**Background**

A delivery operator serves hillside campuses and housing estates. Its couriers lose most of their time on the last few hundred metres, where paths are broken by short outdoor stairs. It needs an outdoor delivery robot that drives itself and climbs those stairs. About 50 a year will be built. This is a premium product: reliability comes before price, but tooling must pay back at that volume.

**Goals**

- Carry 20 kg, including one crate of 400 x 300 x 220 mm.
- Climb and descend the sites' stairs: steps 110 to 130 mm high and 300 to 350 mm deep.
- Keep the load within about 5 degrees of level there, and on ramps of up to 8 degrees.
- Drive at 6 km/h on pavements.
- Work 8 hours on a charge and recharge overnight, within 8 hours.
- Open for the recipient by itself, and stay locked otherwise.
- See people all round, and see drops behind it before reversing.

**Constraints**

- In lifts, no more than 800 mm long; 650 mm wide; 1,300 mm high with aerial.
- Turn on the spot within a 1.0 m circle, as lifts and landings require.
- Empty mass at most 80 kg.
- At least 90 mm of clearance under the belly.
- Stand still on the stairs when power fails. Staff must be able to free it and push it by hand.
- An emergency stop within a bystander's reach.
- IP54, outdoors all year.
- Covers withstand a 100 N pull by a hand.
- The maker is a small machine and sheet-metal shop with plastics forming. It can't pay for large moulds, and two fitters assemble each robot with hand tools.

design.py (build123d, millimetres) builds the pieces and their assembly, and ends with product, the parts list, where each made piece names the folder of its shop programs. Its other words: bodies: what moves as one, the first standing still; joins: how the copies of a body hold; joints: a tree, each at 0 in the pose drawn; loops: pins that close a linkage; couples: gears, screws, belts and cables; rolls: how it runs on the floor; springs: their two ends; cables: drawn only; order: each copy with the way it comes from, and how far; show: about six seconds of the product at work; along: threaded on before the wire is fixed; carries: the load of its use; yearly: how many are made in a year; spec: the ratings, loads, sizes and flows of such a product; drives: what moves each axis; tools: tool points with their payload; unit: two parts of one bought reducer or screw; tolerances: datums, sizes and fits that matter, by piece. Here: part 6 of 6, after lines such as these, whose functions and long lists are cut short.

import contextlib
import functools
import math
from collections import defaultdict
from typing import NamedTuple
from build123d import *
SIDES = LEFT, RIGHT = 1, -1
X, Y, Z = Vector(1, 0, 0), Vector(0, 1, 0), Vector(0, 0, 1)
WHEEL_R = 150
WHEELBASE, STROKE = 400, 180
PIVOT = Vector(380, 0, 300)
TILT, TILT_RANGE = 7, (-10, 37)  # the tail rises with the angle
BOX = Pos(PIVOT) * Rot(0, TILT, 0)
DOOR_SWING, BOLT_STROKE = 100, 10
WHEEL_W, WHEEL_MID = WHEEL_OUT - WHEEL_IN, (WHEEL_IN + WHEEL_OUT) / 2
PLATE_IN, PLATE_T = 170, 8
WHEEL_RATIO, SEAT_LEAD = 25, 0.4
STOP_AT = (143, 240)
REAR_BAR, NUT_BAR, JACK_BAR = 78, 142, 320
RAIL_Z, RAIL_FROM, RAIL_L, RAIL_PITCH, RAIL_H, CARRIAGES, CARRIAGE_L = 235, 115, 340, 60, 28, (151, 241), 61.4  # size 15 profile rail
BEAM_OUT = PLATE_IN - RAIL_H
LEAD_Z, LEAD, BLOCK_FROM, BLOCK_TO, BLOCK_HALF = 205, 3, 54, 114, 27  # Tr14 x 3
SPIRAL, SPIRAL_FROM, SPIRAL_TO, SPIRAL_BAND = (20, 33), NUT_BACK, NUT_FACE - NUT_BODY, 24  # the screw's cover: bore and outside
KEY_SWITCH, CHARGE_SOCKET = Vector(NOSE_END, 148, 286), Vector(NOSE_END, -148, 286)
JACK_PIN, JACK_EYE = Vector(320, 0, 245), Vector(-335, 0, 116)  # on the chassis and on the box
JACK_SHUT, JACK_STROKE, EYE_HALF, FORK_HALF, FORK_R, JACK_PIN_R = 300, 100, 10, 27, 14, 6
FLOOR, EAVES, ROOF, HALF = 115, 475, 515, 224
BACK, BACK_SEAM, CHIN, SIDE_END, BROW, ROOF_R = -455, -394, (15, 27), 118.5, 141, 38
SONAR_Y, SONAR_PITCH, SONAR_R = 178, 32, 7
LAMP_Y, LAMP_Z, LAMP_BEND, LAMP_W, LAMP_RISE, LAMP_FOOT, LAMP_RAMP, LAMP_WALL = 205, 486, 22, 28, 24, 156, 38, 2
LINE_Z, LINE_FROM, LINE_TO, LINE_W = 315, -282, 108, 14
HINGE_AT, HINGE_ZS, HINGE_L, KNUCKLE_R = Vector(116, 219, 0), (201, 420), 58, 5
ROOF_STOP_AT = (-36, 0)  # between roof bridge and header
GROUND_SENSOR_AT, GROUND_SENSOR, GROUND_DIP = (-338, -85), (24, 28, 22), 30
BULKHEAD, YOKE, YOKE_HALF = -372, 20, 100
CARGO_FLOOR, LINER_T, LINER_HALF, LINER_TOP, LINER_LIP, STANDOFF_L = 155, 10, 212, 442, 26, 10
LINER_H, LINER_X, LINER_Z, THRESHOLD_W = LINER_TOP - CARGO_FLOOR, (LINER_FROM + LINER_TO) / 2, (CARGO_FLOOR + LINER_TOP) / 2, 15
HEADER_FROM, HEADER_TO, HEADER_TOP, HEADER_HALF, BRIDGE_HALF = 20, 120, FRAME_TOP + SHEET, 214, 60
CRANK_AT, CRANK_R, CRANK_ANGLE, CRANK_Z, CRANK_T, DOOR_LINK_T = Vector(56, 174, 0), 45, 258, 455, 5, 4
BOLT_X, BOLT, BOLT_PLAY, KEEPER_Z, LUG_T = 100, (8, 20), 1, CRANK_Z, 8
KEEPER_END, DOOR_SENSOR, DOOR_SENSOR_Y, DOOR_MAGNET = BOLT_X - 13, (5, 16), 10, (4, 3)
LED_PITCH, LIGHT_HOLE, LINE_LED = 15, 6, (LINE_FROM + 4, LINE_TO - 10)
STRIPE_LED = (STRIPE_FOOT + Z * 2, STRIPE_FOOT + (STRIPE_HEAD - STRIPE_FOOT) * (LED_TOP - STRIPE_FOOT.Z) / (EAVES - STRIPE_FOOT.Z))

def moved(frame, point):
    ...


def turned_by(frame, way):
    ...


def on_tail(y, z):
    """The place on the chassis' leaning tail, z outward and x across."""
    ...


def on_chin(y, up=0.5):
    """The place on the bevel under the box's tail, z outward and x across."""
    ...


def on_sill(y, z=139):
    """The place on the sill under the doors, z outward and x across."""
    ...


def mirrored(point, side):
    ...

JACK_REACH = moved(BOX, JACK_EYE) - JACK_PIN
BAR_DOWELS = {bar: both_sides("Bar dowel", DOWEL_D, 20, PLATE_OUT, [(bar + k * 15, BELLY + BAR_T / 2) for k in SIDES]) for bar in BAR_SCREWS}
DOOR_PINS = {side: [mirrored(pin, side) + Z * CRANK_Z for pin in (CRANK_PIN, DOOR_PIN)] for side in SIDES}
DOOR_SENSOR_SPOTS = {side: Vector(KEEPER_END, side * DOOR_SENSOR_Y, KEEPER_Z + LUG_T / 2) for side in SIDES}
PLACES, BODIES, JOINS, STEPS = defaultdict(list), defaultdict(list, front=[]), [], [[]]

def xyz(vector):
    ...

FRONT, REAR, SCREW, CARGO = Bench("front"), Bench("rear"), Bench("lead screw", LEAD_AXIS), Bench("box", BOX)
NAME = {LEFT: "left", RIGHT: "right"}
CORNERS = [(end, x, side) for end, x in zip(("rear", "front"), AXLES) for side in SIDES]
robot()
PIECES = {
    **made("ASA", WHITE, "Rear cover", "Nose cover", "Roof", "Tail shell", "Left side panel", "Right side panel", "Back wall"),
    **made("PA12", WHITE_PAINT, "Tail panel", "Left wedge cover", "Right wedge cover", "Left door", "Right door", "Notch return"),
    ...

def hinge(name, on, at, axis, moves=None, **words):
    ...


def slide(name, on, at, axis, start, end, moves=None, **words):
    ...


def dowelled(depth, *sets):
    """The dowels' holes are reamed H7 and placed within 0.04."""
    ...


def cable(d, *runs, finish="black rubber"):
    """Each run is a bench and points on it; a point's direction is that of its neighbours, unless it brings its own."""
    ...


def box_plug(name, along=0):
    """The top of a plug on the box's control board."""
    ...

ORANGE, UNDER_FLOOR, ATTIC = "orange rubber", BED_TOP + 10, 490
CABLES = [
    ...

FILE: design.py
    cable(3, (CARGO, box_plug("stop"), (-404, -82, 330), (-405, -94, 400), (-405, -100, 446), (-374, -100, 470), (-330, -92, 464), (-140, -30, 455), (-76, -3, 468),
              [(ROOF_STOP_AT[0] - 15, ROOF_STOP_AT[1], ROOF - 35), X])),
    cable(2, (CARGO, box_plug("home sensor"), (-420, -146, 290), (-420, -140, 410), (-396, -130, 466), (-330, -120, 468), (-60, -30, 462), [DOOR_SENSOR_SPOTS[RIGHT] - X * DOOR_SENSOR[1], X])),
    cable(2, (CARGO, [DOOR_SENSOR_SPOTS[RIGHT] - X * DOOR_SENSOR[1], -X], (52, 0, 463), [DOOR_SENSOR_SPOTS[LEFT] - X * DOOR_SENSOR[1], X])),
    cable(2, (CARGO, [DOOR_SENSOR_SPOTS[LEFT] - X * DOOR_SENSOR[1], -X], (24, 14, 463), (8, 16, 478), (24, 14, 492), [(KEEPER_END, 12, 496), X])),
    # The latch's release cord ends behind the right side panel
    cable(2, (CARGO, [(KEEPER_END, -8, 498), -X], (10, -40, 500), (-24, -150, 470), (-30, -204, 456), [(-30, -215, LINER_TOP - 4), -Z], [(-30, -215, 380), -Z]), finish="red plastic"),
    cable(3, (CARGO, box_plug("lamps"), (-412, -136, 330), (-420, -190, 410), (-430, -203, 448), [(BACK + 8, -LAMP_Y, 455), -X], [(BACK, -LAMP_Y, 455), -X])),
    *[cable(3, (CARGO, box_plug("lamps", 5), *start, [(BULKHEAD - 4, side * 176, 138), X], (-357, side * 192, 130), (-346, side * 212, 132), (-336, side * 215, 150), (-322, side * 215, 250),
               (-300, side * 215, LINE_Z - 8), (LINE_LED[0], side * 216, LINE_Z)))
      for side, start in ((LEFT, [(-420, -120, 304), (-420, -70, 200), (-404, 120, 150)]), (RIGHT, [(-412, -146, 304), (-410, -172, 230), (-400, -176, 156)]))],
    *[cable(3, (CARGO, (LINE_LED[0] + 4, side * 216, LINE_Z + 6), (STRIPE_LED[0].X, side * 216, STRIPE_LED[0].Z))) for side in SIDES],

    cable(3, (CARGO, box_plug("sensors"), (-421, -92, 262), (-408, -172, 173), *[moved(on_chin(-SONAR_Y), (0, 0, -z)) for z in (24, 13)])),
    cable(3, (CARGO, *[moved(on_chin(y), (0, 0, -z)) for y, z in ((25 - SONAR_Y, 9), (-110, 20), (110, 20), (SONAR_Y - 25, 9))])),
    cable(3, (CARGO, box_plug("sensors"), (-410, -87, 262), (-397, -159, 170), [(BULKHEAD - 4, -163, 136), X], (-300, -180, UNDER_FLOOR), (70, -180, UNDER_FLOOR + 4), moved(on_sill(-SONAR_Y), (0, 0, -13)))),
    cable(3, (CARGO, moved(on_sill(25 - SONAR_Y), (0, 0, -9)), (96, -100, 134), (58, -50, 146), (58, 50, 146), (96, 100, 134), moved(on_sill(SONAR_Y - 25), (0, 0, -9)))),
    cable(3, (CARGO, box_plug("sensors"), (-410, -82, 261), (-395, -127, 162), [(BULKHEAD - 4, -136, 138), X], (-346, -116, 140), (-338, -94, 136), [(*GROUND_SENSOR_AT, FLOOR), -Z])),
]
BOX_UP, UNLOCKED = turned_by(BOX, Z), {"latch": BOLT_STROKE}
WHEELS = [(f"{NAME[side]} {end}", end, (x, side * WHEEL_MID, WHEEL_R), k) for k, (end, x, side) in enumerate(CORNERS, 1)]
DOORS = [(NAME[side], side, k) for k, side in enumerate(SIDES, 1)]
JACK_OUT = JACK_REACH.length - JACK_SHUT

product = {
    "name": "Stair-climbing outdoor delivery robot",
    "yearly": 50,
    "pieces": PIECES,
    "bodies": dict(BODIES),
    "joins": JOINS,
    "joints": [
        slide("wheelbase", "front", (CARRIAGES[0], BEAM_OUT, RAIL_Z), -X, 0, STROKE, "rear"),
        hinge("lead screw", "rear", (BLOCK_TO, 0, LEAD_Z), X),
        *[hinge(f"{name} {body}", end, at, Y) for name, end, at, _ in WHEELS for body in ("wheel", "rotor")],
        # The actuator's end switches are set to this range, which takes 65 mm of its stroke.
        hinge("tilt", "front", PIVOT, Y, "box", range=[limit - TILT for limit in TILT_RANGE]),
        hinge("actuator", "front", JACK_PIN, Y),
        slide("actuator rod", "actuator", JACK_PIN, JACK_REACH.normalized(), round(-JACK_OUT, 1), round(JACK_STROKE - JACK_OUT, 1)),
        slide("latch", "box", moved(BOX, (BOLT_X, 0, HEADER_TOP)), BOX_UP, 0, BOLT_STROKE, "latch bolt"),
        # Each door shuts on the door stop, and its crank meets a stop 2 degrees past the end of the swing.
        *[joint for name, side, _ in DOORS for joint in (
            hinge(f"{name} door", "box", moved(BOX, mirrored(HINGE_AT, side) + Z * HINGE_ZS[0]), side * BOX_UP, range=[0, DOOR_SWING], after=UNLOCKED),
            hinge(f"{name} crank", "box", moved(BOX, mirrored(CRANK_AT, side) + Z * CRANK_Z), side * BOX_UP),
            hinge(f"{name} door link", f"{name} crank", moved(BOX, DOOR_PINS[side][0]), side * BOX_UP))],
        slide("stop button", "rear", on_tail(*STOP_AT).position, turned_by(on_tail(*STOP_AT), -Z), 0, 5, holds_by=["Stop button head-1", "Stop button body-1"]),
        slide("roof stop button", "box", moved(BOX, (*ROOF_STOP_AT, ROOF)), -BOX_UP, 0, 5, holds_by=["Stop button head-2", "Stop button body-2"]),
        hinge("key switch", "front", KEY_SWITCH, X, range=[0, 90], holds_by=["Key switch barrel-1", "Key switch body-1"]),
    ],
    "springs": [{"copy": "Spiral cover-1", "from": ["rear", [SPIRAL_FROM, 0, LEAD_Z]], "to": ["front", [SPIRAL_TO, 0, LEAD_Z]]}],
    "loops": [{"between": ["actuator rod", "box"], "at": xyz(moved(BOX, JACK_EYE)), "axis": xyz(Y)},
              *[{"between": [f"{name} door link", f"{name} door"], "at": xyz(moved(BOX, DOOR_PINS[side][1])), "axis": xyz(BOX_UP)} for name, side, _ in DOORS]],
    "couples": [{"follows": "lead screw", "drive": "wheelbase", "ratio": -360 / LEAD, "between": ["Lead screw-1", "Lead nut-1"], "unit": True},
                *[{"follows": f"{name} rotor", "drive": f"{name} wheel", "ratio": WHEEL_RATIO, "between": [f"Reducer input-{k}", f"Reducer output-{k}"], "unit": True} for name, _, _, k in WHEELS]],
    "rolls": {"along": [1, 0, 0], "wheels": [[f"{name} wheel", f"Elastic wheel-{k}"] for name, _, _, k in WHEELS]},
    "drives": [
        *[{"joint": f"{name} wheel", "by": [f"Wheel motor stator-{k}", f"Wheel motor rotor-{k}"], "rated": 16, "peak": 40, "speed": 640, "brake": True} for name, _, _, k in WHEELS],
        {"joint": "wheelbase", "by": ["Slide motor-1", "Slide motor shaft-1"], "rated": 1000, "peak": 1500, "speed": 22},
        {"joint": "tilt", "by": ["Actuator body-1", "Actuator rod-1"], "rated": 105, "peak": 140, "speed": 19},
        *[{"joint": f"{name} door", "by": [f"Door motor-{k}", f"Door motor shaft-{k}"], "rated": 1, "peak": 1.8, "speed": 55} for name, _, k in DOORS],  # the clutch passes no more
        {"joint": "latch", "by": ["Latch solenoid-1", "Latch bolt-1"], "rated": 3, "peak": 5, "speed": 100}],
    "tools": [{"on": "Cargo floor-1", "at": xyz(moved(BOX, (LINER_X, 0, CARGO_FLOOR))), "payload_kg": 20}],
    "carries": [{"on": ["Cargo floor-1"], "newtons": 200}],
    "tolerances": {"Rear plate": dowelled(PLATE_T / 2, BAR_DOWELS[REAR_BAR][LEFT]),
                   "Front plate": dowelled(PLATE_T / 2, BAR_DOWELS[NUT_BAR][LEFT], BAR_DOWELS[JACK_BAR][LEFT]),
                   "Cross bar": dowelled(2 * PLATE_T, *BAR_DOWELS[REAR_BAR].values())},
    # The key switch in the nose closes each pack's switch input.
    # 42 V, 2 x 4 A, from the charger at the socket on the nose's other side: each output reaches one pack's charge contacts through a 5 A fuse and an ideal diode
    #   on the power board, so that no current comes back to the socket or goes across.
    #   A further diode leads from the socket to the 24 V and 12 V converters, for a hand-held 24 V battery; that lies below a flat pack's 30 V, and so doesn't drain into it.
    # 36 V, 50 A: two packs, each from its dock by 4 mm2, a 25 A fuse and an ideal diode to the power board, and by 6 mm2 through the contactor.
    #   Neither can charge the other. All drives at their rated load and the box take 38 A; the control board reads each pack's volts, and while
    #   they differ and the fuller one works alone, it holds the sum to 24 A (a laden climb takes 12).
    # Rear and front drives each have a 25 A fuse and 2.5 mm2 cores. Their three orange leads (rear by the left loop, front left, front right and
    #   actuator) each take CAN and the brakes' pair from a bus plug of the control board, and go from drive to drive by screwed plugs.
    #   What a descent gives back, 175 W at most, feeds the robot's own 85 W; the braking resistor at the end of the rear lead takes the rest.
    # Each wheel's motor (7 A, 18 A peak) has one lead, and its brake and encoder board a second; both end in the motor plug of its servo drive.
    #   The slide's motor and the actuator have one each. A wheel's drive is set to take 10 A at most from the rail, which gives the peak torque
    #   up to a third of full speed.
    # 24 V, 2.5 A, from the power board: contactor and brakes (2.2 A), through both contacts of the tail's stop button (black lead, right loop)
    #   and a relay on the control board, which the roof's stop button drops.
    #   Once they have lifted, the brakes are held at half their voltage: 12 W for all four.
    #   Held in its third position, the key lifts the brakes past stop button and controller, so that the robot can be pushed; the drives' rail stays off.
    #   The fifth small core of their leads then feeds their logic with 24 V. It keeps the windings shorted, until the control board's tilt switch finds the robot level.
    #   With flat packs, the hand-held battery at the charge socket gives the 24 V, and the control board's 12 V.
    # 12 V, 1 A, from the power board: the chassis' control board, which switches contactor, brakes and light bar, and reads the home sensor and,
    #   by RS-485 in the black lead, the tail's ground sensor. That one watches for drops; the one under the box watches the deck that the tail comes down on.
    # 36 V, 4 A, go from a socket on the case past the pivot to the box's converter, and CAN in the same lead to its control board and computer.
    #   12 V from the box's board pass the first contact of the roof's stop button and return by the lead's fifth core, to hold the stop relay; the second contact reports by CAN.
    #   The converter gives 12 V, 10 A: computer (cameras by USB, lidar by Ethernet), modem and aerial, and the control board (door motors, latch,
    #   lamps, blower, the range sensors on RS-485, and both door sensors in series with the bolt's switch).
    "cables": CABLES,
    "order": STEPS[0],
    "show": [{"light": True, "move": {"roll": 600}, "seconds": 1.5},
             {"move": {"wheelbase": 150, "tilt": 25}, "seconds": 1.5},
             {"move": {"wheelbase": 0, "tilt": -TILT}, "seconds": 1.3},
             {"move": UNLOCKED, "seconds": 0.3},
             {"move": {"left door": DOOR_SWING, "right door": DOOR_SWING}, "seconds": 1.5}],
    # 120 W: computer, sensors, blower and modem 54, lamps 17, brakes and contactor 16, driving 33.
    # The chassis is open and drains: its case, packs, plugs, drives, motors and brakes are each sealed. The box's seams have elastic sealant, which is not drawn
    "spec": {"grams": 60000, "volts": 36, "watts": 120, "run_hours": 8, "ip": 54, "use": "outdoor"},
}
